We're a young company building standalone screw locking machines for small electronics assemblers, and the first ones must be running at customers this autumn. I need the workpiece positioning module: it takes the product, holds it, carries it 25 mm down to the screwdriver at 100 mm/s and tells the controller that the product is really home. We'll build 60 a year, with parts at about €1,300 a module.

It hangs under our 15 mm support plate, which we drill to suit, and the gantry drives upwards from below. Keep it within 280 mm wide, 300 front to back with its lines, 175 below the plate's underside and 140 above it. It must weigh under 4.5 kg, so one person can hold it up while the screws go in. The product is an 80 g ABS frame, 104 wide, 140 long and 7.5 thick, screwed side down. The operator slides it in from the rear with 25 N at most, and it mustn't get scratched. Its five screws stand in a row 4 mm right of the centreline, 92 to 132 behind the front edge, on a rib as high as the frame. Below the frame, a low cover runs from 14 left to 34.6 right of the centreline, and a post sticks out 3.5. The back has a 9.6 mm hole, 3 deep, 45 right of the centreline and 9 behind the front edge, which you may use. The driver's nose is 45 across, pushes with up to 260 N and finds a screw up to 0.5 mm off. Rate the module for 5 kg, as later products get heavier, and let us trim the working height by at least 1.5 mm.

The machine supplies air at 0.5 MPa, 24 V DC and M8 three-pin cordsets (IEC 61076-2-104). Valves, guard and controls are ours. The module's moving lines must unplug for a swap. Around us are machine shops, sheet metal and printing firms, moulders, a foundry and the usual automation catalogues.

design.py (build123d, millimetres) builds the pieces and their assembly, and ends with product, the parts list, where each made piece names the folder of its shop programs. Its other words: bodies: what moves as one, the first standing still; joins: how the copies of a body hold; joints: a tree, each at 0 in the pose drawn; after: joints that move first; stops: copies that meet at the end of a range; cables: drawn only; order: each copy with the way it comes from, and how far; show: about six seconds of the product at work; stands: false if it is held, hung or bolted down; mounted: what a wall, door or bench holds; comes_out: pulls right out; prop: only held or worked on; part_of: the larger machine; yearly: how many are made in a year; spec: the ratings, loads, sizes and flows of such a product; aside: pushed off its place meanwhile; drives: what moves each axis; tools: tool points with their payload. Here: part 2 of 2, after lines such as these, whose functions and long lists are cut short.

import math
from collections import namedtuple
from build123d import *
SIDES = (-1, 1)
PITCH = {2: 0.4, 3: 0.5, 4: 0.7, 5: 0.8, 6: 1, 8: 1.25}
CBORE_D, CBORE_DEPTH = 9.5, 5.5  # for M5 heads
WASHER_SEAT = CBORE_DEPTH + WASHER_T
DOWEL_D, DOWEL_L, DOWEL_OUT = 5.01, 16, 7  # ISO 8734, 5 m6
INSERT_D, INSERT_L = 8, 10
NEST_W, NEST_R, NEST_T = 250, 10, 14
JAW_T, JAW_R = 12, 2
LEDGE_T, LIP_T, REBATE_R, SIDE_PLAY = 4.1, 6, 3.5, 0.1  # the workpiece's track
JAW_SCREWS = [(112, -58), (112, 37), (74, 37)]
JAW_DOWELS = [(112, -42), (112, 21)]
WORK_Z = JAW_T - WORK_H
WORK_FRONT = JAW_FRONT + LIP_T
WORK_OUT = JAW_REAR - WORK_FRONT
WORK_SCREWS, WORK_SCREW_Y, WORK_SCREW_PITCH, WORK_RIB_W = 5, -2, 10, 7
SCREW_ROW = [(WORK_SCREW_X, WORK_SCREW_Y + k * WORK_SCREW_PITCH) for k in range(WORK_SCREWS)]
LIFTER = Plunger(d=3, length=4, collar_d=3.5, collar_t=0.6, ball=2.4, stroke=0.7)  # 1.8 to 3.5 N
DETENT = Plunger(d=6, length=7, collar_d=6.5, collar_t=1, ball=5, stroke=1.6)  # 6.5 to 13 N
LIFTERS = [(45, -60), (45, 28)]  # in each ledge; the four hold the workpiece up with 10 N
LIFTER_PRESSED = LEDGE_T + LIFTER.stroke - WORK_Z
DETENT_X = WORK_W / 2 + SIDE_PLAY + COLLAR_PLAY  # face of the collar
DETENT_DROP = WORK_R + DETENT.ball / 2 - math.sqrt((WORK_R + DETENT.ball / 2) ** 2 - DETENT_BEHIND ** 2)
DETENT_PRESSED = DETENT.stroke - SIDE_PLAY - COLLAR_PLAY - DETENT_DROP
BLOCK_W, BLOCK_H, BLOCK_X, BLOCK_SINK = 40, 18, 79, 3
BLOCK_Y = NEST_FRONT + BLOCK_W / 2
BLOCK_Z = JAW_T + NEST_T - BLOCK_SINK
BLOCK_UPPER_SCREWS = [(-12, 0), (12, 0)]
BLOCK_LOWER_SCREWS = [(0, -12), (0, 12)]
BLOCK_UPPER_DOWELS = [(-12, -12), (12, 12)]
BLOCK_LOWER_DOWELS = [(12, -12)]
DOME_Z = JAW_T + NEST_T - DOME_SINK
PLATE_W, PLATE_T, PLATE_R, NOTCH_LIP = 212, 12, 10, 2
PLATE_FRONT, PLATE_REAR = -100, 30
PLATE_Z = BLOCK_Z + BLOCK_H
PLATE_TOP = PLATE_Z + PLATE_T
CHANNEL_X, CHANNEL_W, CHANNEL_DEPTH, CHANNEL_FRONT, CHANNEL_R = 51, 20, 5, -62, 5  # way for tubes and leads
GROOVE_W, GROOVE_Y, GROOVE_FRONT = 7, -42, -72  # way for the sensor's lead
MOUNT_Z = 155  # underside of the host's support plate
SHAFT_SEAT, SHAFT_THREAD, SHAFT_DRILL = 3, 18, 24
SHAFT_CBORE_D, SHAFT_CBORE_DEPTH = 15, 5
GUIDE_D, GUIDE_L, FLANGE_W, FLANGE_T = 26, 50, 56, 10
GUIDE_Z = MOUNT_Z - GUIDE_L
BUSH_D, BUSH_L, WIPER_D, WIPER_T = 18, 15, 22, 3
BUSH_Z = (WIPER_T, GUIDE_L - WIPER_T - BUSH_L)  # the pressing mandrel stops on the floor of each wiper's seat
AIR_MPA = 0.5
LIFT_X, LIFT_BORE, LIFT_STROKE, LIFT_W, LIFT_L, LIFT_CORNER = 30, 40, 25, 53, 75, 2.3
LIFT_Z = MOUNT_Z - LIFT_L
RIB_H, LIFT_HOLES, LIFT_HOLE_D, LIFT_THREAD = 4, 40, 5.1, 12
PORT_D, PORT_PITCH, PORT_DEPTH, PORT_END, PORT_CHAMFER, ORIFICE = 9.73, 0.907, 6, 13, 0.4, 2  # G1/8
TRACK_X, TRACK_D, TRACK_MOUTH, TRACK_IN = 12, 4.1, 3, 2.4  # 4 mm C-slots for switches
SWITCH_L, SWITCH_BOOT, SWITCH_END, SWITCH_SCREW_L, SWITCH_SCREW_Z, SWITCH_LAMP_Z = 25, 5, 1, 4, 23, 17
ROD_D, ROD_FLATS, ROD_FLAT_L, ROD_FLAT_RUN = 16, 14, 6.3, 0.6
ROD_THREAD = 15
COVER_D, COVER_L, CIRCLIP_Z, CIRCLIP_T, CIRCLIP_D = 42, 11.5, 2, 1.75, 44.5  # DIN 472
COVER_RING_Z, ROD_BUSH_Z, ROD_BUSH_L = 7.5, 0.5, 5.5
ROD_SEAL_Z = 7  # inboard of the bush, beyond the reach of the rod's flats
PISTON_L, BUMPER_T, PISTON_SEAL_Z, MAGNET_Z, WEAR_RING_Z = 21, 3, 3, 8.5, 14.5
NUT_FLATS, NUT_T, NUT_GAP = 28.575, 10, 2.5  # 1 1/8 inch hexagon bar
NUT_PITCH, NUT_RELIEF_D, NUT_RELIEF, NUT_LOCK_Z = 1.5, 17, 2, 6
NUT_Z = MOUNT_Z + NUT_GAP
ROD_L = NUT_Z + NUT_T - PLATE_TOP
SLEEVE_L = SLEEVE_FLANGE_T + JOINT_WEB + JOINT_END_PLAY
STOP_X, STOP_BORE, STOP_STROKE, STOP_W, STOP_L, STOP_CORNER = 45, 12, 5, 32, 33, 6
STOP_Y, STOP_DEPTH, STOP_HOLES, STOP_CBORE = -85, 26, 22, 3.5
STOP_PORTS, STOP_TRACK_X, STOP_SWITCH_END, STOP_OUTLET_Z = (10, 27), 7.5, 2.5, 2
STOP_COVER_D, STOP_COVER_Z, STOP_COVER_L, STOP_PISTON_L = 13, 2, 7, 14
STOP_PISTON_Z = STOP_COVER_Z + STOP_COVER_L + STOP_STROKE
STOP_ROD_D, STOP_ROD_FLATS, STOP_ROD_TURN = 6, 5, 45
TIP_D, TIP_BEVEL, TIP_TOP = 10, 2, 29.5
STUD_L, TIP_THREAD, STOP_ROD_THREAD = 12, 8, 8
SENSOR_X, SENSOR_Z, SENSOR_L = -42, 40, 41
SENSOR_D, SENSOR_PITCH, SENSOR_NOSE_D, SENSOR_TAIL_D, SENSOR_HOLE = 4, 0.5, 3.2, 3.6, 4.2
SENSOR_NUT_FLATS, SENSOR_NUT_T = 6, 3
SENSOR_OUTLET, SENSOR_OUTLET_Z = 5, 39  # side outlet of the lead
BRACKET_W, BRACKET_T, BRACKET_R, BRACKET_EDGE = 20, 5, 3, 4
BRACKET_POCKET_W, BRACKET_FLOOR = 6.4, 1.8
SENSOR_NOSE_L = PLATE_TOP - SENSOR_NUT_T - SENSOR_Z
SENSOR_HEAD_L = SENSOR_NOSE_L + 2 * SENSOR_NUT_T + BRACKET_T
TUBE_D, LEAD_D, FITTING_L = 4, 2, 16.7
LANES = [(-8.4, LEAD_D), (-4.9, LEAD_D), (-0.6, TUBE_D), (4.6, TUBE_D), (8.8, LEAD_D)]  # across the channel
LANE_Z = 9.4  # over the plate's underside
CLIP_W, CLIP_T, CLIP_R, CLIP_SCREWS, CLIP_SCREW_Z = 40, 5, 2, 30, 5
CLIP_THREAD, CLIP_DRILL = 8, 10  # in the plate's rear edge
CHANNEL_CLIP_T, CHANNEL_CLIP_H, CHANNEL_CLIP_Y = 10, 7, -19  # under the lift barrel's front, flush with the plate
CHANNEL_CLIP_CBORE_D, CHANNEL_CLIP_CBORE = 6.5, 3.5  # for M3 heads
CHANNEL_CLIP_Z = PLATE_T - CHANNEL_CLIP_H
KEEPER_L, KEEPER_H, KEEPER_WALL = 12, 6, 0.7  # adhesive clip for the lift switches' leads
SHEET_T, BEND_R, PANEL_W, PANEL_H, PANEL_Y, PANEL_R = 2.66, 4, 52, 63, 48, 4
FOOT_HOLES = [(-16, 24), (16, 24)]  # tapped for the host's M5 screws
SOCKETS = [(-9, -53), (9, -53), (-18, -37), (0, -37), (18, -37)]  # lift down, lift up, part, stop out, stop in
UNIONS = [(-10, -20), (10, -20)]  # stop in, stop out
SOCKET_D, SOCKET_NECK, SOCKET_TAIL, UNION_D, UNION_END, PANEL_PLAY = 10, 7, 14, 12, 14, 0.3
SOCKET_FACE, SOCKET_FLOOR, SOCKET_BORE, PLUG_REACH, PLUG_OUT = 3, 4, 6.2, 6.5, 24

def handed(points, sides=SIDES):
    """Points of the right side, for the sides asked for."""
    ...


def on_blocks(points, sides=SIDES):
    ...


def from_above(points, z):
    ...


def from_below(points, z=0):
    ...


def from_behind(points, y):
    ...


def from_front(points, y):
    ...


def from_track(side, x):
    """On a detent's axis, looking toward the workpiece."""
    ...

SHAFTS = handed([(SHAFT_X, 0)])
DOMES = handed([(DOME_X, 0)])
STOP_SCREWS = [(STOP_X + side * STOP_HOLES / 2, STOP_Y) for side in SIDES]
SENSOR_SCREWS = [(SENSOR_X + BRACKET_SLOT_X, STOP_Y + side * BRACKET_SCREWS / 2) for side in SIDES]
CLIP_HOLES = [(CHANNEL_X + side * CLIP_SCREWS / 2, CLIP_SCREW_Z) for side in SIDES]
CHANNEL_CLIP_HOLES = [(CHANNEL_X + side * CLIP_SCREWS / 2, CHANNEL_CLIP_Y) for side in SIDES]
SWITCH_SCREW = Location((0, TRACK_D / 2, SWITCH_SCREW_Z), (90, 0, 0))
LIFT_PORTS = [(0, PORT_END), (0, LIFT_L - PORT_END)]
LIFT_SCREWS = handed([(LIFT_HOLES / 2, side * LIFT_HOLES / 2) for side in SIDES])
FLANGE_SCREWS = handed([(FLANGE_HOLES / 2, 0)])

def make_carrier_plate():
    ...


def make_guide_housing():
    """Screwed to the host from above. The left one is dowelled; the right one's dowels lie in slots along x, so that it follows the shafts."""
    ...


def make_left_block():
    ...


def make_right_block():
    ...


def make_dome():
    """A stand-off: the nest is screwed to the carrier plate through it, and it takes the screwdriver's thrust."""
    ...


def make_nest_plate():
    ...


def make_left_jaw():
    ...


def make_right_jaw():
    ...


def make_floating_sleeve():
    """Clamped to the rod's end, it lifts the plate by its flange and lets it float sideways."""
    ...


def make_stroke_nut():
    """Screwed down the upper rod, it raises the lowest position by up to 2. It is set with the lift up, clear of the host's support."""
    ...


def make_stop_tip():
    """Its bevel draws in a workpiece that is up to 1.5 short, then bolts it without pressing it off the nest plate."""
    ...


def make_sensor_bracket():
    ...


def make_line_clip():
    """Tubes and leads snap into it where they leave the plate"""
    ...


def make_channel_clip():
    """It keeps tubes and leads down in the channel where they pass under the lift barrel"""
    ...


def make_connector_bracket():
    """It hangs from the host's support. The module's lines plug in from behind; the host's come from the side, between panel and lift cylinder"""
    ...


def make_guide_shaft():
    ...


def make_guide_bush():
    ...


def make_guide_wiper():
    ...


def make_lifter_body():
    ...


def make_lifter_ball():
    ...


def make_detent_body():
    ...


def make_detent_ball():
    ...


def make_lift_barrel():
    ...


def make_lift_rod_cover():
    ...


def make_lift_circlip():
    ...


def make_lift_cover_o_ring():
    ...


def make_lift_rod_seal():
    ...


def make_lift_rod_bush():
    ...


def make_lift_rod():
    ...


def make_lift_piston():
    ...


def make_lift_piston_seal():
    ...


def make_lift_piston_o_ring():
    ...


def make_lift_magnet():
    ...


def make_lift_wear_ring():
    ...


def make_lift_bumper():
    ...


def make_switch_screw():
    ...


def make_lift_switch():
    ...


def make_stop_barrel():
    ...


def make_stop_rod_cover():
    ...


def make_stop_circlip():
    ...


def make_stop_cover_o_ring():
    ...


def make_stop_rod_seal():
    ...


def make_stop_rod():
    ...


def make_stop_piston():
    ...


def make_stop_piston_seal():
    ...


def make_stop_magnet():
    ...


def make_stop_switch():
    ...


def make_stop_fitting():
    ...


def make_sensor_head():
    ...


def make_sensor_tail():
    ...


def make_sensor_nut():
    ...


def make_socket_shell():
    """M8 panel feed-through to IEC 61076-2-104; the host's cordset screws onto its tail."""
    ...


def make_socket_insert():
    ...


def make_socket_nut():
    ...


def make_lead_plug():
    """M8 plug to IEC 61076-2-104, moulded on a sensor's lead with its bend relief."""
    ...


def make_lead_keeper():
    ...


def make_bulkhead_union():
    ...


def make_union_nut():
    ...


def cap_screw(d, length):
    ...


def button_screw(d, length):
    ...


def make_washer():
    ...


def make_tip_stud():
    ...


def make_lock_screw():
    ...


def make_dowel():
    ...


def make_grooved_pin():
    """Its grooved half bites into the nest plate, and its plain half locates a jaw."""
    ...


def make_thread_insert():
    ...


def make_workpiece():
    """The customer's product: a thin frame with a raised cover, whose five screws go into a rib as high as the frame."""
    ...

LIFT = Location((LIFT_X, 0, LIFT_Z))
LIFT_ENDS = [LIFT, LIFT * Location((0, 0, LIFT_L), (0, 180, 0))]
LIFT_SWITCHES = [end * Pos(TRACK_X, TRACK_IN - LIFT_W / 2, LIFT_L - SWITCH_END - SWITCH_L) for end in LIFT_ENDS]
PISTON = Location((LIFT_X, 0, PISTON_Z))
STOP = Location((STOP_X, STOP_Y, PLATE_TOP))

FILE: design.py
STOP_COVER = STOP * Pos(0, 0, STOP_COVER_Z)
STOP_PISTON = STOP * Pos(0, 0, STOP_PISTON_Z)
STOP_ENDS = [STOP * Location((0, 0, STOP_L), (0, 180, 0)), STOP]  # each switch points to the end that it reports
STOP_SWITCHES = [end * Location((STOP_TRACK_X, STOP_DEPTH / 2 - TRACK_IN, STOP_L - STOP_SWITCH_END - SWITCH_L), (0, 0, 180))
                 for end in STOP_ENDS]
TIP = Location((STOP_X, STOP_Y, TIP_TOP))
SENSOR = Location((SENSOR_X, STOP_Y, 0))
PANEL = Location((LIFT_X, LIFT_W / 2, MOUNT_Z))
BUSHES = [Location((x, y, GUIDE_Z + z)) for x, y in SHAFTS for z in BUSH_Z]
WIPERS = [at for xy in SHAFTS for at in from_below([xy], GUIDE_Z + WIPER_T) + from_above([xy], MOUNT_Z - WIPER_T)]
DOWELS = from_below(on_blocks(BLOCK_UPPER_DOWELS), PLATE_Z + DOWEL_OUT) + from_above(on_blocks(BLOCK_LOWER_DOWELS), BLOCK_Z - DOWEL_OUT)
END_SCREWS = from_below(SHAFTS, PLATE_Z + SHAFT_CBORE_DEPTH) + from_below([(LIFT_X, 0)], PLATE_TOP - SLEEVE_L)
SHORT_SCREWS = from_above(on_blocks(BLOCK_UPPER_SCREWS), PLATE_TOP - CBORE_DEPTH) + from_below(handed(JAW_SCREWS), CBORE_DEPTH)
WASHERS = from_below(DOMES, JAW_T + WASHER_SEAT) + from_below(handed(JAW_SCREWS) + on_blocks(BLOCK_LOWER_SCREWS), WASHER_SEAT)
LIFTER_PLACES = from_above(handed(LIFTERS), LEDGE_T)
DETENT_PLACES = [from_track(side, DETENT_X) for side in SIDES]


def placed(piece, places, on=Location()):
    return [on * place * piece for place in places]


if __name__ == "__main__":
    assembly = Compound(children=[
        *placed(make_guide_housing(), from_above(SHAFTS, GUIDE_Z)),  # Guide housing
        *placed(make_guide_bush(), BUSHES),  # Guide bush
        *placed(make_guide_wiper(), WIPERS),  # Guide wiper
        LIFT * make_lift_barrel(),  # Lift barrel-1
        *placed(make_lift_rod_cover(), LIFT_ENDS),  # Lift rod cover
        *placed(make_lift_circlip(), [end * Pos(0, 0, CIRCLIP_Z) for end in LIFT_ENDS]),  # Lift circlip
        *placed(make_lift_cover_o_ring(), [end * Pos(0, 0, COVER_RING_Z) for end in LIFT_ENDS]),  # Lift cover O ring
        *placed(make_lift_rod_seal(), [end * Pos(0, 0, ROD_SEAL_Z) for end in LIFT_ENDS]),  # Lift rod seal
        *placed(make_lift_rod_bush(), [end * Pos(0, 0, ROD_BUSH_Z) for end in LIFT_ENDS]),  # Lift rod bush
        Location((LIFT_X, 0, PLATE_TOP)) * make_lift_rod(),  # Lift rod-1
        PISTON * make_lift_piston(),  # Lift piston-1
        PISTON * Pos(0, 0, PISTON_SEAL_Z) * make_lift_piston_seal(),  # Lift piston seal-1
        PISTON * Pos(0, 0, PISTON_L / 2) * make_lift_piston_o_ring(),  # Lift piston O ring-1
        PISTON * Pos(0, 0, MAGNET_Z) * make_lift_magnet(),  # Lift magnet-1
        PISTON * Pos(0, 0, WEAR_RING_Z) * make_lift_wear_ring(),  # Lift wear ring-1
        *placed(make_lift_bumper(), [Pos(0, 0, -BUMPER_T), Pos(0, 0, PISTON_L)], PISTON),  # Lift bumper
        *placed(make_lift_switch(), LIFT_SWITCHES),  # Lift switch
        LIFT * Pos(LIFT_W / 2, 0, 0) * make_lead_keeper(),  # Lead keeper-1
        Location((LIFT_X, 0, NUT_Z)) * make_stroke_nut(),  # Stroke nut-1
        Location((LIFT_X, ROD_D / 2, NUT_Z + NUT_LOCK_Z), (-90, 0, 0)) * make_lock_screw(),  # Lock screw-1
        Location((LIFT_X, 0, PLATE_TOP - SLEEVE_L)) * make_floating_sleeve(),  # Floating sleeve-1
        Location((0, 0, PLATE_Z)) * make_carrier_plate(),  # Carrier plate-1
        *placed(make_guide_shaft(), from_above(SHAFTS, PLATE_TOP - SHAFT_SEAT)),  # Guide shaft
        *placed(button_screw(8, 20), END_SCREWS),  # End screw
        Location((-BLOCK_X, BLOCK_Y, BLOCK_Z)) * make_left_block(),  # Left block-1
        Location((BLOCK_X, BLOCK_Y, BLOCK_Z)) * make_right_block(),  # Right block-1
        *placed(make_dome(), from_above(DOMES, DOME_Z)),  # Dome
        *placed(cap_screw(5, 30), from_below(DOMES, JAW_T + CBORE_DEPTH)),  # Dome screw
        Location((0, 0, JAW_T)) * make_nest_plate(),  # Nest plate-1
        Location((0, 0, 0)) * make_left_jaw(),  # Left jaw-1
        Location((0, 0, 0)) * make_right_jaw(),  # Right jaw-1
        *placed(make_thread_insert(), from_above(handed(JAW_SCREWS), JAW_T)),  # Thread insert
        *placed(make_dowel(), DOWELS),  # Dowel
        *placed(make_grooved_pin(), from_above(handed(JAW_DOWELS), JAW_T - DOWEL_OUT)),  # Grooved pin
        *placed(cap_screw(5, 16), SHORT_SCREWS),  # Short screw
        *placed(cap_screw(5, 30), from_below(on_blocks(BLOCK_LOWER_SCREWS), CBORE_DEPTH)),  # Nest screw
        *placed(make_washer(), WASHERS),  # Washer
        *placed(make_lifter_body(), LIFTER_PLACES),  # Lifter body
        *placed(make_lifter_ball(), [at * Pos(0, 0, -LIFTER_PRESSED) for at in LIFTER_PLACES]),  # Lifter ball
        *placed(make_detent_body(), DETENT_PLACES),  # Detent body
        *placed(make_detent_ball(), [at * Pos(0, 0, -DETENT_PRESSED) for at in DETENT_PLACES]),  # Detent ball
        STOP * make_stop_barrel(),  # Stop barrel-1
        STOP_COVER * make_stop_rod_cover(),  # Stop rod cover-1
        STOP_COVER * Pos(0, 0, -1) * make_stop_circlip(),  # Stop circlip-1
        STOP_COVER * Pos(0, 0, STOP_COVER_L - 2) * make_stop_cover_o_ring(),  # Stop cover O ring-1
        STOP_COVER * Pos(0, 0, 1) * make_stop_rod_seal(),  # Stop rod seal-1
        TIP * Rot(0, 0, STOP_ROD_TURN) * make_stop_rod(),  # Stop rod-1
        STOP_PISTON * make_stop_piston(),  # Stop piston-1
        STOP_PISTON * Pos(0, 0, 9.5) * make_stop_piston_seal(),  # Stop piston seal-1
        STOP_PISTON * Pos(0, 0, 3.5) * make_stop_magnet(),  # Stop magnet-1
        TIP * Location((0, 0, -STUD_L / 2), (180, 0, 0)) * make_tip_stud(),  # Tip stud-1
        TIP * make_stop_tip(),  # Stop tip-1
        *placed(make_stop_switch(), STOP_SWITCHES),  # Stop switch
        *placed(make_switch_screw(), [at * SWITCH_SCREW for at in LIFT_SWITCHES + STOP_SWITCHES]),  # Switch screw
        *placed(make_stop_fitting(), from_behind([(0, z) for z in STOP_PORTS], STOP_DEPTH / 2), STOP),  # Stop fitting
        *placed(cap_screw(3, 35), from_above(STOP_SCREWS, PLATE_TOP + STOP_L - STOP_CBORE)),  # Stop screw
        SENSOR * Pos(0, 0, PLATE_TOP) * make_sensor_bracket(),  # Sensor bracket-1
        SENSOR * Pos(0, 0, SENSOR_Z) * make_sensor_head(),  # Sensor head-1
        SENSOR * Pos(0, 0, SENSOR_Z + SENSOR_HEAD_L) * make_sensor_tail(),  # Sensor tail-1
        *placed(make_sensor_nut(), [Pos(0, 0, PLATE_TOP + z) for z in (BRACKET_T, -SENSOR_NUT_T)], SENSOR),  # Sensor nut
        *placed(cap_screw(3, 8), from_above(SENSOR_SCREWS, PLATE_TOP + BRACKET_FLOOR)),  # Bracket screw
        Location((CHANNEL_X, PLATE_REAR + CLIP_T, PLATE_Z), (90, 0, 0)) * make_line_clip(),  # Line clip-1
        *placed(cap_screw(3, 12), from_behind(CLIP_HOLES, PLATE_REAR + CLIP_T), Pos(0, 0, PLATE_Z)),  # Clip screw
        Location((CHANNEL_X, CHANNEL_CLIP_Y, PLATE_Z + CHANNEL_CLIP_Z)) * make_channel_clip(),  # Channel clip-1
        *placed(cap_screw(3, 8), from_above(CHANNEL_CLIP_HOLES, PLATE_TOP - CHANNEL_CLIP_CBORE)),  # Channel screw
        PANEL * make_connector_bracket(),  # Connector bracket-1
        *placed(make_socket_shell(), from_behind(SOCKETS, PANEL_Y), PANEL),  # Socket shell
        *placed(make_socket_insert(), from_behind(SOCKETS, PANEL_Y), PANEL),  # Socket insert
        *placed(make_socket_nut(), from_front(SOCKETS, PANEL_Y - SHEET_T), PANEL),  # Socket nut
        *placed(make_bulkhead_union(), from_behind(UNIONS, PANEL_Y), PANEL),  # Bulkhead union
        *placed(make_union_nut(), from_front(UNIONS, PANEL_Y - SHEET_T), PANEL),  # Union nut
        *placed(make_lead_plug(), from_behind(SOCKETS, PANEL_Y + SOCKET_FACE), PANEL),  # Lead plug
        Location((0, WORK_FRONT, WORK_Z)) * make_workpiece(),  # Workpiece-1
    ])


# ---------------------------------------------------------------- Product

ABOVE, BELOW, BEHIND, FRONT, RIGHT, LEFT = [0, 0, 1], [0, 0, -1], [0, 1, 0], [0, -1, 0], [1, 0, 0], [-1, 0, 0]


def copies(name, last, first=1):
    return [f"{name}-{k}" for k in range(first, last + 1)]


def thread(d, start, end, pitch=None, male=False):
    return {"male": male, "d": d, "pitch": pitch or PITCH[d], "from": list(start), "to": list(end)}


def axial_thread(d, start, end, pitch=None, male=False):
    return thread(d, (0, 0, start), (0, 0, end), pitch, male)


def tapped(d, points, thickness):
    return [thread(d, (x, y, 0), (x, y, thickness)) for x, y in points]


def made(folder, material, finish, *threads):
    return {"folder": folder, "material": material, "finish": finish, **({"threads": threads} if threads else {})}


def bought(name, material, finish, grams, *threads):
    return {"bought": name, "material": material, "finish": finish, "grams": grams, **({"threads": threads} if threads else {})}


def put(names, way, travel):
    return {"put": names, "from": way, "travel": travel}


def with_washers(screws, first):
    """Each screw takes its washer along from below."""
    return [step for k, screw in enumerate(screws, first) for step in (
        {"group": f"screw and washer {k}", "steps": [{"put": [screw]}, put([f"Washer-{k}"], ABOVE, 35)]},
        put([f"@screw and washer {k}"], BELOW, 40))]


def ball_joint(ball, place, size, pressed):
    """The workpiece presses the ball in against its plunger's own spring; it stands fully out only in the empty nest."""
    return {"name": ball, "type": "slide", "on": "carriage", "moves": ball, "at": list(place.position),
            "axis": list(-place.z_axis.direction), "range": [-pressed, size.stroke - pressed],
            "after": {"loading": WORK_OUT}, "holds_by": "load"}


BEND = 7  # radius of the leads
LOOP = {LEAD_D: (122, 98), TUBE_D: (136, 96)}  # y and z where the free loops turn
TRACK_Y = TRACK_IN - LIFT_W / 2
SWITCH_REACH = SWITCH_END + SWITCH_L + SWITCH_BOOT
STOP_REAR = STOP_Y + STOP_DEPTH / 2


def line_end(spot, d):
    """Where a tube enters its union, or a lead its plug."""
    out = UNION_END if d == TUBE_D else SOCKET_FACE + PLUG_OUT
    return [LIFT_X + spot[0], LIFT_W / 2 + PANEL_Y + out, MOUNT_Z + spot[1]]


def in_lane(lane, y=TRACK_Y):
    return [CHANNEL_X + LANES[lane][0], y, PLATE_Z + LANE_Z]


def carried_line(lane, start, spot, finish):
    """From its start on the carriage along a lane of the channel, through both clips and round a free loop to the panel"""
    d = LANES[lane][1]
    clip, end = in_lane(lane, PLATE_REAR + CLIP_T + 2), line_end(spot, d)
    aside = (clip[0] - end[0]) / (2 if d == TUBE_D else 3)  # the lines fan out side by side
    belly = [end[0] + aside, *LOOP[d]]
    on_carriage = [*start, (in_lane(lane), BEHIND), (clip, BEHIND)]
    return {"d": d, "finish": finish, "through": [*(["carriage", at, way] for at, way in on_carriage),
                                                  ["frame", belly, [-aside / 40, 0, 1]], ["frame", end, FRONT]]}


def fixed_lead(side, spot):
    """A lift switch's lead: out of its slot, along the barrel's foot, through the keeper and under the panel"""
    x, beside = LIFT_X + side * TRACK_X, LIFT_X + LIFT_W / 2 + KEEPER_WALL + LEAD_D / 2
    if side > 0:
        y, z = -LIFT_W / 2 - 2.5, LIFT_Z + KEEPER_WALL + LEAD_D / 2
        start = [([x, TRACK_Y, MOUNT_Z - SWITCH_REACH], BELOW), ([x, TRACK_Y, z + 3 * BEND], BELOW)]
    else:
        y, z, boot = -LIFT_W / 2 - RIB_H - 1.5, LIFT_Z + KEEPER_WALL + 1.5 * LEAD_D, LIFT_Z + SWITCH_REACH
        start = [([x, TRACK_Y, boot], ABOVE), ([x, TRACK_Y - BEND, boot + BEND], FRONT), ([x, TRACK_Y - 2 * BEND, boot], BELOW)]
    end = line_end(spot, LEAD_D)
    turn = (end[2] - z) / 2
    points = [*start, ([x, y, z + BEND], BELOW), ([x + BEND, y, z], RIGHT), ([beside - BEND, y, z], RIGHT),
              ([beside, y + BEND, z], BEHIND), ([beside, LIFT_W / 2 + side * LIFT_CORNER, z], BEHIND),
              ([*end[:2], z], BEHIND), ([end[0], end[1] + turn, z + turn], ABOVE), (end, FRONT)]
    return {"d": LEAD_D, "finish": "#888b97 plastic", "through": [["frame", at, way] for at, way in points]}


SENSOR_LEAD = [
    ([SENSOR_X, STOP_Y + SENSOR_OUTLET, SENSOR_Z + SENSOR_OUTLET_Z], BEHIND),
    ([SENSOR_X, GROOVE_FRONT + 3, PLATE_TOP + 12], BELOW),
    ([SENSOR_X, GROOVE_Y - 2 * BEND, PLATE_Z + LANE_Z], BEHIND),
    ([SENSOR_X + 2 * BEND, GROOVE_Y, PLATE_Z + LANE_Z], RIGHT),
    ([CHANNEL_X + LANES[0][0] - 10, GROOVE_Y, PLATE_Z + LANE_Z], RIGHT),
    ([CHANNEL_X + LANES[0][0], GROOVE_Y + 10, PLATE_Z + LANE_Z], BEHIND)]
STOP_LEADS = [[(list((at * Pos(0, -SWITCH_BOOT, STOP_OUTLET_Z)).position), BEHIND)] for at in STOP_SWITCHES]
LOWER_MOUTH, UPPER_MOUTH = (Vector(STOP_X, STOP_REAR + FITTING_L, PLATE_TOP + z) for z in STOP_PORTS)
FALL = Vector(in_lane(3)) - UPPER_MOUTH  # the upper tube comes down in two quarter circles
STOP_TUBES = [[(list(LOWER_MOUTH), BEHIND)], [(list(UPPER_MOUTH), BEHIND), (list(UPPER_MOUTH + FALL / 2), [-FALL.X / FALL.Z, 0, -1])]]

LIFT_UNIT = "compact air cylinder 40 x 25, through rod, magnet, G1/8, 10 bar"  # ACQD type; rod ends made to order
STOP_UNIT = "compact air cylinder 12 x 5, long rod, magnet, M5, 10 bar"  # CDQ2B type; rod made to order
SENSOR_UNIT = "diffuse photoelectric sensor M4 x 0.5, 40 mm, 24 V 15 mA PNP"
SOCKET_UNIT = "M8 panel feed-through connector, A-coded, 3 pins, 60 V 3 A"
LIFTER_UNIT = "press-in ball plunger 3 x 4, collar, stainless steel, 1.8 to 3.5 N"  # GN 614 type
DETENT_UNIT = "press-in ball plunger 6 x 7, collar, acetal, 6.5 to 13 N"  # GN 614 type
SWITCH_THREAD = thread(2, (0, -TRACK_IN, SWITCH_SCREW_Z), (0, TRACK_D / 2, SWITCH_SCREW_Z))
ALUMINIUM, LAMINATE, NITRILE = "aluminium 6061-T6", "phenolic laminate", "rubber NBR"
ANODISED, BROWN, CHROMED = "#b0b0b0 anodised aluminium", "#80664a plastic", "#cf8dcf chrome"

LIFT_FIXED = ["Lift barrel-1", *copies("Lift rod cover", 2), *copies("Lift circlip", 2), *copies("Lift cover O ring", 2),
              *copies("Lift rod seal", 2), *copies("Lift rod bush", 2)]
LIFT_MOVING = ["Lift rod-1", "Lift piston-1", "Lift piston seal-1", "Lift piston O ring-1", "Lift magnet-1",
               "Lift wear ring-1", *copies("Lift bumper", 2)]
STOP_FIXED = ["Stop barrel-1", "Stop rod cover-1", "Stop circlip-1", "Stop cover O ring-1", "Stop rod seal-1"]
STOP_MOVING = ["Stop rod-1", "Stop piston-1", "Stop piston seal-1", "Stop magnet-1"]
LIFTER_BALLS = {f"lifter {k}": f"Lifter ball-{k}" for k in range(1, 5)}
DETENT_BALLS = {f"detent {k}": f"Detent ball-{k}" for k in (1, 2)}
BALLS_ASIDE = dict.fromkeys(DETENT_BALLS, DETENT_DROP)
THRUST = 260  # N, the most that the screwdriver may push with
LIFT_FORCE = round(AIR_MPA * math.pi / 4 * (LIFT_BORE ** 2 - ROD_D ** 2))  # 528 N
STOP_FORCE = round(AIR_MPA * math.pi / 4 * STOP_BORE ** 2)  # 57 N

product = {
    "name": "Workpiece positioning module of a standalone screw locking machine",
    "yearly": 60,
    "part_of": "standalone screw locking machine",
    "stands": False,
    "mounted": [*copies("Guide housing", 2), "Lift barrel-1", "Connector bracket-1"],  # eight M6 and two M5 screws, down through the host's support
    "pieces": {
        "Carrier plate": made("carrier_plate", ALUMINIUM, "#8fb0b0 anodised aluminium",
                              *tapped(5, DOMES, PLATE_T), *tapped(3, STOP_SCREWS + SENSOR_SCREWS, PLATE_T),
                              *tapped(3, CHANNEL_CLIP_HOLES, CHANNEL_CLIP_Z),
                              *(thread(3, (x, PLATE_REAR, z), (x, PLATE_REAR - CLIP_THREAD, z)) for x, z in CLIP_HOLES)),
        "Guide housing": made("guide_housing", ALUMINIUM, "#c4c4c4 anodised aluminium",
                              *(thread(6, (x, y, GUIDE_L), (x, y, GUIDE_L - FLANGE_T)) for x, y in FLANGE_SCREWS)),
        "Left block": made("left_block", ALUMINIUM, ANODISED, *tapped(5, BLOCK_UPPER_SCREWS + BLOCK_LOWER_SCREWS, BLOCK_H)),
        "Right block": made("right_block", ALUMINIUM, ANODISED, *tapped(5, BLOCK_UPPER_SCREWS + BLOCK_LOWER_SCREWS, BLOCK_H)),
        "Dome": made("dome", ALUMINIUM, "polished aluminium"),
        "Nest plate": made("nest_plate", LAMINATE, BROWN, *tapped(INSERT_D, handed(JAW_SCREWS), NEST_T)),
        "Left jaw": made("left_jaw", LAMINATE, BROWN),
        "Right jaw": made("right_jaw", LAMINATE, BROWN),
        "Floating sleeve": made("floating_sleeve", "steel C45", "blackened steel"),
        "Stroke nut": made("stroke_nut", "steel C45", "blackened steel", axial_thread(ROD_D, NUT_RELIEF, NUT_T, NUT_PITCH),
                           thread(4, (0, NUT_FLATS / 2, NUT_LOCK_Z), (0, ROD_D / 2, NUT_LOCK_Z))),
        "Stop tip": made("stop_tip", "acetal (POM)", "#3c3c3c plastic", axial_thread(3, 0, -TIP_THREAD)),
        "Sensor bracket": made("sensor_bracket", ALUMINIUM, ANODISED),
        "Line clip": made("line_clip", "acetal (POM)", "black plastic"),
        "Channel clip": made("channel_clip", "acetal (POM)", "black plastic"),
        "Connector bracket": made("connector_bracket", "structural steel S355", "zinc steel", *tapped(5, FOOT_HOLES, -SHEET_T)),
        "Guide shaft": bought("hardened and chromed linear shaft 16 g6 x 108, 60 HRC, one end tapped M8", "hardened shaft steel", CHROMED, 161,
                              axial_thread(8, 0, SHAFT_THREAD)),
        "Guide bush": bought("wrapped composite bush 16 x 18 x 15", "mild steel strip with sintered bronze and PTFE lining", "tin-plated steel", 6),
        "Guide wiper": bought("metal-cased shaft wiper 16 x 22 x 3", NITRILE, "black rubber", 1),
        "Lifter body": bought(LIFTER_UNIT, "stainless steel", "stainless steel", 0.12),
        "Lifter ball": bought(LIFTER_UNIT, "hardened stainless steel", "stainless steel", 0.06),
        "Detent body": bought(DETENT_UNIT, "acetal (POM)", "black plastic", 0.2),
        "Detent ball": bought(DETENT_UNIT, "acetal (POM)", "white plastic", 0.09),
        "Lift barrel": bought(LIFT_UNIT, "aluminium", "#9497a6 anodised aluminium", 280,
                              *(thread(6, (x, y, z), (x, y, z + LIFT_THREAD)) for x, y in LIFT_SCREWS for z in (0, LIFT_L - LIFT_THREAD)),
                              *(thread(PORT_D, (x, -LIFT_W / 2 - RIB_H, z), (x, PORT_DEPTH - LIFT_W / 2 - RIB_H, z), PORT_PITCH) for x, z in LIFT_PORTS)),
        "Lift rod cover": bought(LIFT_UNIT, "aluminium", "aluminium", 25),
        "Lift circlip": bought(LIFT_UNIT, "spring steel", "blackened steel", 5.4),
        "Lift cover O ring": bought(LIFT_UNIT, NITRILE, "black rubber", 0.3),
        "Lift rod seal": bought(LIFT_UNIT, NITRILE, "black rubber", 0.5),
        "Lift rod bush": bought(LIFT_UNIT, "sintered bronze", "bronze", 3.4),
        "Lift rod": bought(LIFT_UNIT, "steel", CHROMED, 174, axial_thread(8, 0, ROD_THREAD),
                           axial_thread(ROD_D, MOUNT_Z - PLATE_TOP, ROD_L, NUT_PITCH, male=True)),
        "Lift piston": bought(LIFT_UNIT, "aluminium", "aluminium", 48),
        "Lift piston seal": bought(LIFT_UNIT, NITRILE, "black rubber", 1),
        "Lift piston O ring": bought(LIFT_UNIT, NITRILE, "black rubber", 0.1),
        "Lift magnet": bought(LIFT_UNIT, "bonded ferrite", "dark grey plastic", 7),
        "Lift wear ring": bought(LIFT_UNIT, "acetal (POM)", "white plastic", 1),
        "Lift bumper": bought(LIFT_UNIT, "polyurethane", "yellow plastic", 1.4),
        "Lift switch": bought("magnetic cylinder sensor for 4 mm C-slot, 24 V 10 mA PNP, lead in line", "plastic", "#707070 plastic", 3, SWITCH_THREAD),
        "Lead keeper": bought("self-adhesive cable clip for two 2 mm leads", "PA6", "grey plastic", 0.2),
        "Stop barrel": bought(STOP_UNIT, "aluminium", ANODISED, 52,
                              *(thread(5, (0, STOP_DEPTH / 2, z), (0, STOP_DEPTH / 2 - 5, z)) for z in STOP_PORTS)),
        "Stop rod cover": bought(STOP_UNIT, "brass", "brass", 5),
        "Stop circlip": bought(STOP_UNIT, "spring steel", "blackened steel", 0.4),
        "Stop cover O ring": bought(STOP_UNIT, NITRILE, "black rubber", 0.04),
        "Stop rod seal": bought(STOP_UNIT, NITRILE, "black rubber", 0.07),
        "Stop rod": bought(STOP_UNIT, "stainless steel", "stainless steel", 9, axial_thread(3, 0, STOP_ROD_THREAD)),
        "Stop piston": bought(STOP_UNIT, "brass", "brass", 7),
        "Stop piston seal": bought(STOP_UNIT, NITRILE, "black rubber", 0.07),
        "Stop magnet": bought(STOP_UNIT, "bonded NdFeB", "dark grey plastic", 1),
        "Stop switch": bought("magnetic cylinder sensor for 4 mm C-slot, 24 V 10 mA PNP, lead square", "plastic", "#707070 plastic", 3, SWITCH_THREAD),
        "Switch screw": bought("slotted set screw M2 x 4, cone point", "stainless steel", "black steel", 0.08, axial_thread(2, 0.7, SWITCH_SCREW_L, male=True)),
        "Stop fitting": bought("straight push-in fitting M5, 4 mm tube, 10 bar", "brass", "nickel", 7.7, axial_thread(5, 0, -4, male=True)),
        "Sensor head": bought(SENSOR_UNIT, "brass", "#c04040 paint", 2,
                              axial_thread(SENSOR_D, SENSOR_NOSE_L, SENSOR_HEAD_L, SENSOR_PITCH, male=True)),
        "Sensor tail": bought(SENSOR_UNIT, "plastic", "#40c040 plastic", 1),
        "Sensor nut": bought("sensor nut M4 x 0.5, 6 across flats", "steel", "blackened steel", 0.5,
                             axial_thread(SENSOR_D, 0, SENSOR_NUT_T, SENSOR_PITCH)),
        "Socket shell": bought(SOCKET_UNIT, "brass", "nickel", 5, axial_thread(SOCKET_D, -SOCKET_NECK, 0, 0.75, male=True),
                               axial_thread(8, -SOCKET_FLOOR, SOCKET_FACE, 1)),
        "Socket insert": bought(SOCKET_UNIT, "PA6", "black plastic", 1.1),
        "Socket nut": bought("thin nut M10 x 0.75, 12 across flats", "brass", "nickel", 1, axial_thread(SOCKET_D, 0, 2.5, 0.75)),
        "Bulkhead union": bought("push-in bulkhead union M12 x 1, 4 mm tube, 10 bar", "brass", "nickel", 18,
                                 axial_thread(UNION_D, 2 - UNION_END, 0, 1, male=True)),
        "Union nut": bought("thin nut M12 x 1, 14 across flats", "brass", "nickel", 2, axial_thread(UNION_D, 0, 4, 1)),
        "Lead plug": bought("moulded M8 plug of a sensor's lead, A-coded, 3 pins, 60 V 3 A", "TPU and brass", "black plastic", 4,
                            axial_thread(8, -PLUG_REACH, 0, 1, male=True)),  # only its coupling ring turns
        "Thread insert": bought("slotted thread insert M5, outside M8, 10 long", "brass", "brass", 2.2,
                                axial_thread(5, 0, INSERT_L), axial_thread(INSERT_D, 0, INSERT_L, male=True)),
        "Dowel": bought("hardened dowel pin 5 m6 x 16, steel, ISO 8734", "hardened steel, 60 HRC", "ground steel", 2.5),
        "Grooved pin": bought("half-length grooved pin 5 x 16, steel, ISO 8741", "steel", "zinc steel", 2.4),
        "Lock screw": bought("set screw with brass tip M4 x 6, socket 2", "steel", "black steel", 0.35, axial_thread(4, 0.9, 6, male=True)),
        "Washer": bought("large or penny washer ISO7093 M5, 15 x 1, zinc steel", "mild steel", "zinc steel", 1.21),
        "End screw": {"bought": "ISO7380 M8x20"},
        "Tip stud": {"bought": "ISO4026 M3x12"},
        "Dome screw": {"bought": "ISO4762 M5x30"},
        "Short screw": {"bought": "ISO4762 M5x16"},
        "Nest screw": {"bought": "ISO4762 M5x30"},
        "Stop screw": {"bought": "ISO4762 M3x35"},
        "Bracket screw": {"bought": "ISO4762 M3x8"},
        "Clip screw": {"bought": "ISO4762 M3x12"},
        "Channel screw": {"bought": "ISO4762 M3x8"},
        "Workpiece": {**bought("customer's product with five screws", "ABS", "#909090 plastic", 80), "prop": True},
    },

    "bodies": {
        "frame": [*copies("Guide housing", 2), *LIFT_FIXED],
        "carriage": ["Carrier plate-1", *copies("Guide shaft", 2), *copies("End screw", 3), *LIFT_MOVING, "Floating sleeve-1",
                     "Stroke nut-1", "Lock screw-1", "Left block-1", "Right block-1", *copies("Dome", 2), *copies("Dome screw", 2),
                     "Nest plate-1", "Left jaw-1", "Right jaw-1", *copies("Thread insert", 6), *copies("Dowel", 6), *copies("Grooved pin", 4),
                     *copies("Short screw", 10), *copies("Nest screw", 4), *STOP_FIXED, *copies("Stop switch", 2), *copies("Switch screw", 4, 3),
                     *copies("Stop fitting", 2), *copies("Stop screw", 2), "Sensor bracket-1", "Sensor head-1", "Sensor tail-1",
                     *copies("Sensor nut", 2), *copies("Bracket screw", 2), "Line clip-1", *copies("Clip screw", 2),
                     "Channel clip-1", *copies("Channel screw", 2), *copies("Washer", 12), *copies("Lifter body", 4), *copies("Detent body", 2)],
        "plunger": [*STOP_MOVING, "Tip stud-1", "Stop tip-1"],
        "workpiece": ["Workpiece-1"],
        **{body: [ball] for body, ball in (LIFTER_BALLS | DETENT_BALLS).items()},
    },
    # Screws, inserts and the tip's stud get medium threadlocker. M8: 18 N m into the shafts, 10 N m into the rod.
    # M5 through the laminate: 2 N m, which puts 13 MPa under a washer.
    "joins": [
        *([f"{part}-{k}", f"Guide housing-{(k + 1) // 2}", "press"] for part in ("Guide bush", "Guide wiper") for k in range(1, 5)),
        *([f"Dowel-{k}", "Left block-1", "press"] for k in (1, 2, 5)),
        *([f"Dowel-{k}", "Right block-1", "press"] for k in (3, 4, 6)),
        *([pin, "Nest plate-1", "press"] for pin in copies("Grooved pin", 4)),
        *([f"Lift rod bush-{k}", f"Lift rod cover-{k}", "press"] for k in (1, 2)),
        ["Lift piston-1", "Lift rod-1", "crimp"],
        ["Stop piston-1", "Stop rod-1", "crimp"],
        *([f"Socket insert-{k}", f"Socket shell-{k}", "press"] for k in range(1, 6)),
        ["Lead keeper-1", "Lift barrel-1", "glue"],  # by its adhesive back
        *([body, "Left jaw-1", "press"] for body in (*copies("Lifter body", 2), "Detent body-1")),
        *([body, "Right jaw-1", "press"] for body in (*copies("Lifter body", 4, 3), "Detent body-2")),
    ],
    "joints": [
        {"name": "lift", "type": "slide", "on": "frame", "moves": "carriage", "at": [LIFT_X, 0, LIFT_Z], "axis": ABOVE, "range": [0, LIFT_STROKE]},
        {"name": "stop", "type": "slide", "on": "carriage", "moves": "plunger", "at": [STOP_X, STOP_Y, PLATE_TOP], "axis": BELOW, "range": [0, STOP_STROKE]},
        {"name": "loading", "type": "slide", "on": "carriage", "moves": "workpiece", "at": [0, WORK_FRONT, WORK_Z], "axis": BEHIND,
         "range": [0, WORK_OUT], "after": BALLS_ASIDE, "comes_out": True},  # by the operator's hand, with about 18 N
        *(ball_joint(ball, at, LIFTER, LIFTER_PRESSED) for ball, at in zip(LIFTER_BALLS, LIFTER_PLACES)),
        *(ball_joint(ball, at, DETENT, DETENT_PRESSED) for ball, at in zip(DETENT_BALLS, DETENT_PLACES)),
    ],
    "stops": [
        {"joint": "lift", "at": 0, "between": ["Lift bumper-1", "Lift rod cover-1"]},
        {"joint": "lift", "at": LIFT_STROKE, "between": ["Lift bumper-2", "Lift rod cover-2"]},
        {"joint": "stop", "at": 0, "between": ["Stop piston-1", "Stop barrel-1"]},
        {"joint": "stop", "at": STOP_STROKE, "between": ["Stop piston-1", "Stop rod cover-1"]},
        {"joint": "loading", "at": 0, "between": ["Workpiece-1", "Left jaw-1"]},
    ],
    "drives": [  # rated at 0.5 MPa, peak at 0.7 MPa, before friction; the stop draws back with 42 N
        {"joint": "lift", "by": ["Lift barrel-1", "Lift rod-1"], "rated": LIFT_FORCE, "peak": round(1.4 * LIFT_FORCE), "speed": 100, "brake": False},
        {"joint": "stop", "by": ["Stop barrel-1", "Stop rod-1"], "rated": STOP_FORCE, "peak": round(1.4 * STOP_FORCE), "speed": 75, "brake": False},
    ],
    "tools": [{"on": "Nest plate-1", "at": [*SCREW_ROW[WORK_SCREWS // 2], JAW_T], "payload_kg": 5}],
    # Air: 0.5 MPa from the host's dump valve, two 5/2 valves and meter-out flow controls.
    #   Lift cylinder: the host's pilot check valves, each with flow control and manual vent, screw into the lower port (up) and the upper port (down).
    #   Stop cylinder: Bulkhead union-1 (in) and -2 (out), then 4 mm tubes to Stop fitting-1 and -2.
    # 24 V DC, 55 mA in all, from the host's fused input card by angled M8 cordsets to the sockets; each lead has 24 V, 0 V and signal:
    #   input 1, lift down: Lift switch-2, Lead plug-1     input 2, lift up: Lift switch-1, Lead plug-2
    #   input 3, part present: the sensor, Lead plug-3
    #   input 4, stop out: Stop switch-1, Lead plug-4      input 5, stop in: Stop switch-2, Lead plug-5
    # Each switch senses under its lamp, and is set by sliding it in from its end of the slot until it lights 0.5 before the stroke's end.
    # The workpiece is home when inputs 3 and 4 are both on: on one that is not, the tip lands 1.5 early and input 4 stays off.
    # The plate closes to 2 under the lift cylinder, so the module runs only behind the host's light curtain.
    # Curtain and stop button dump the air, and the host's two pilot check valves then hold the lift.
    "cables": [
        fixed_lead(-1, SOCKETS[0]),
        fixed_lead(1, SOCKETS[1]),
        carried_line(0, SENSOR_LEAD, SOCKETS[2], "black rubber"),
        carried_line(1, STOP_LEADS[0], SOCKETS[3], "black rubber"),
        carried_line(2, STOP_TUBES[0], UNIONS[0], "blue plastic"),
        carried_line(3, STOP_TUBES[1], UNIONS[1], "blue plastic"),
        carried_line(4, STOP_LEADS[1], SOCKETS[4], "black rubber"),
    ],
    "order": [
        {"put": ["Carrier plate-1"]},
        put(["Channel clip-1"], ABOVE, 15),
        put(copies("Channel screw", 2), ABOVE, 20),
        put(copies("Guide shaft", 2), ABOVE, 20),
        put(copies("End screw", 2), BELOW, 30),
        *(step for k in (1, 2) for step in (
            {"group": f"guide {k}", "steps": [
                {"put": [f"Guide housing-{k}"]},
                put([f"Guide bush-{2 * k - 1}"], BELOW, 30),
                put([f"Guide bush-{2 * k}"], ABOVE, 30),
                put([f"Guide wiper-{2 * k - 1}"], BELOW, 10),
                put([f"Guide wiper-{2 * k}"], ABOVE, 10)]},
            put([f"@guide {k}"], ABOVE, 160))),
        {"group": "lift cylinder", "steps": [
            {"put": LIFT_FIXED + LIFT_MOVING},
            put(["Lift switch-1"], ABOVE, 35),
            put(["Lift switch-2"], BELOW, 35),
            put(copies("Switch screw", 2), FRONT, 10),
            put(["Stroke nut-1"], ABOVE, 15),
            put(["Lock screw-1"], BEHIND, 15)]},
        put(["@lift cylinder"], ABOVE, 210),
        put(["Floating sleeve-1"], BELOW, 20),
        put(["End screw-3"], BELOW, 30),
        put(["Lead keeper-1"], RIGHT, 10),
        {"group": "stop cylinder", "steps": [
            {"put": STOP_FIXED + STOP_MOVING},
            put(copies("Stop fitting", 2), BEHIND, 15),
            put(copies("Stop switch", 2), ABOVE, 35),
            put(copies("Switch screw", 4, 3), BEHIND, 20),
            put(["Tip stud-1"], BELOW, 15),
            put(["Stop tip-1"], BELOW, 15)]},
        put(["@stop cylinder"], FRONT, 50),
        put(copies("Stop screw", 2), ABOVE, 45),
        {"group": "sensor", "steps": [
            {"put": ["Sensor head-1", "Sensor tail-1"]},
            put(["Sensor nut-1"], BELOW, 25),
            put(["Sensor bracket-1"], BELOW, 25),
            put(["Sensor nut-2"], BELOW, 20)]},
        put(["@sensor"], ABOVE, 25),
        put(copies("Bracket screw", 2), ABOVE, 15),
        put(["Line clip-1"], BEHIND, 15),
        put(copies("Clip screw", 2), BEHIND, 20),
        *(step for name, upper, lower in (("Left block", (2, 1), 5), ("Right block", (4, 3), 6)) for step in (
            {"group": name, "steps": [
                {"put": [f"{name}-1"]},
                put(copies("Dowel", *upper), ABOVE, 15),
                put([f"Dowel-{lower}"], BELOW, 15)]},
            put([f"@{name}"], BELOW, 20))),
        put(copies("Short screw", 4), ABOVE, 25),
        {"group": "nest", "steps": [
            {"put": ["Nest plate-1"]},
            put(copies("Thread insert", 6), BELOW, 15),
            put(copies("Grooved pin", 4), BELOW, 15),
            put(copies("Dome", 2), ABOVE, 10)]},
        put(["@nest"], BELOW, 30),
        *with_washers(copies("Dome screw", 2), 1),
        *(step for name, k in (("Left jaw", 1), ("Right jaw", 2)) for step in (
            {"group": name, "steps": [
                {"put": [f"{name}-1"]},
                put([f"Detent body-{k}", f"Detent ball-{k}"], RIGHT if k == 1 else LEFT, 40),
                *(put([f"Lifter body-{n}", f"Lifter ball-{n}"], ABOVE, 15) for n in (2 * k - 1, 2 * k))]},
            put([f"@{name}"], BELOW, 15))),
        *with_washers(copies("Short screw", 10, 5) + copies("Nest screw", 4), 3),
        {"group": "connectors", "steps": [
            {"put": ["Connector bracket-1"]},
            put(copies("Bulkhead union", 2), BEHIND, 25),
            put(copies("Union nut", 2), FRONT, 50),
            put(copies("Socket shell", 5) + copies("Socket insert", 5), BEHIND, 30),
            put(copies("Socket nut", 5), FRONT, 50)]},
        put(["@connectors"], BEHIND, 50),
        put(copies("Lead plug", 5), BEHIND, 20),  # each comes on its sensor's lead
        {**put(["Workpiece-1"], BEHIND, 160), "aside": {ball: [side * DETENT_DROP, 0, 0] for side, ball in zip(SIDES, DETENT_BALLS.values())}},
    ],
    "show": [
        {"move": {"lift": LIFT_STROKE}, "seconds": 0.8},
        {"move": BALLS_ASIDE, "seconds": 0.1},
        {"move": {"loading": 100}, "seconds": 0.9},
        {"move": {"loading": 0}, "seconds": 0.9},
        {"move": dict.fromkeys(DETENT_BALLS, 0), "seconds": 0.1},
        {"move": {"stop": STOP_STROKE}, "seconds": 0.5},
        {"move": {"lift": 0}, "seconds": 1},
        {"move": {"lift": LIFT_STROKE}, "seconds": 1},
        {"move": {"stop": 0}, "seconds": 0.5},
        {"move": {"lift": 0}, "seconds": 0.8},
    ],
    "spec": {
        "grams": 3700,
        "size": [NEST_W, None, PLATE_TOP + ROD_L],
        "volts": 24,
        "watts": 1.3,
        "mates": [["Lift barrel-1", "G1/8"], ["Lift barrel-1", "M6"], ["Guide housing-1", "M6"], ["Connector bracket-1", "M5"]],
        "flows": [  # from each port or fitting into its chamber
            *({"of": "air", "bar": 10 * AIR_MPA, "in": [LIFT_X, 1 - LIFT_W / 2 - RIB_H, LIFT_Z + z],
               "out": [LIFT_X, 2 - LIFT_BORE / 2, LIFT_Z + z], "bore": 1.5} for _, z in LIFT_PORTS),
            *({"of": "air", "bar": 10 * AIR_MPA, "in": [STOP_X, STOP_REAR + 14, PLATE_TOP + z],
               "out": [STOP_X, STOP_Y + STOP_BORE / 2 - 1, PLATE_TOP + z], "bore": 1} for z in STOP_PORTS),
        ],
        "loads": [
            *({"on": "Workpiece-1", "newtons": THRUST, "way": ABOVE, "at": [x, y, WORK_Z]} for x, y in SCREW_ROW[::2]),  # the screwdriver
            *({"on": "Nest plate-1", "newtons": THRUST, "way": ABOVE, "at": [x, y, JAW_T]} for x, y in SCREW_ROW[::2]),  # passed on by the rib
            *({"on": "Connector bracket-1", "newtons": 150, "way": way,
               "at": [LIFT_X, LIFT_W / 2 + PANEL_Y, MOUNT_Z - PANEL_H]} for way in (BELOW, FRONT)),  # a hand
            {"on": "Right jaw-1", "newtons": STOP_FORCE, "way": BELOW, "at": [STOP_X, STOP_Y, LEDGE_T]},  # the tip, on a workpiece that is not home
        ],
    },
}
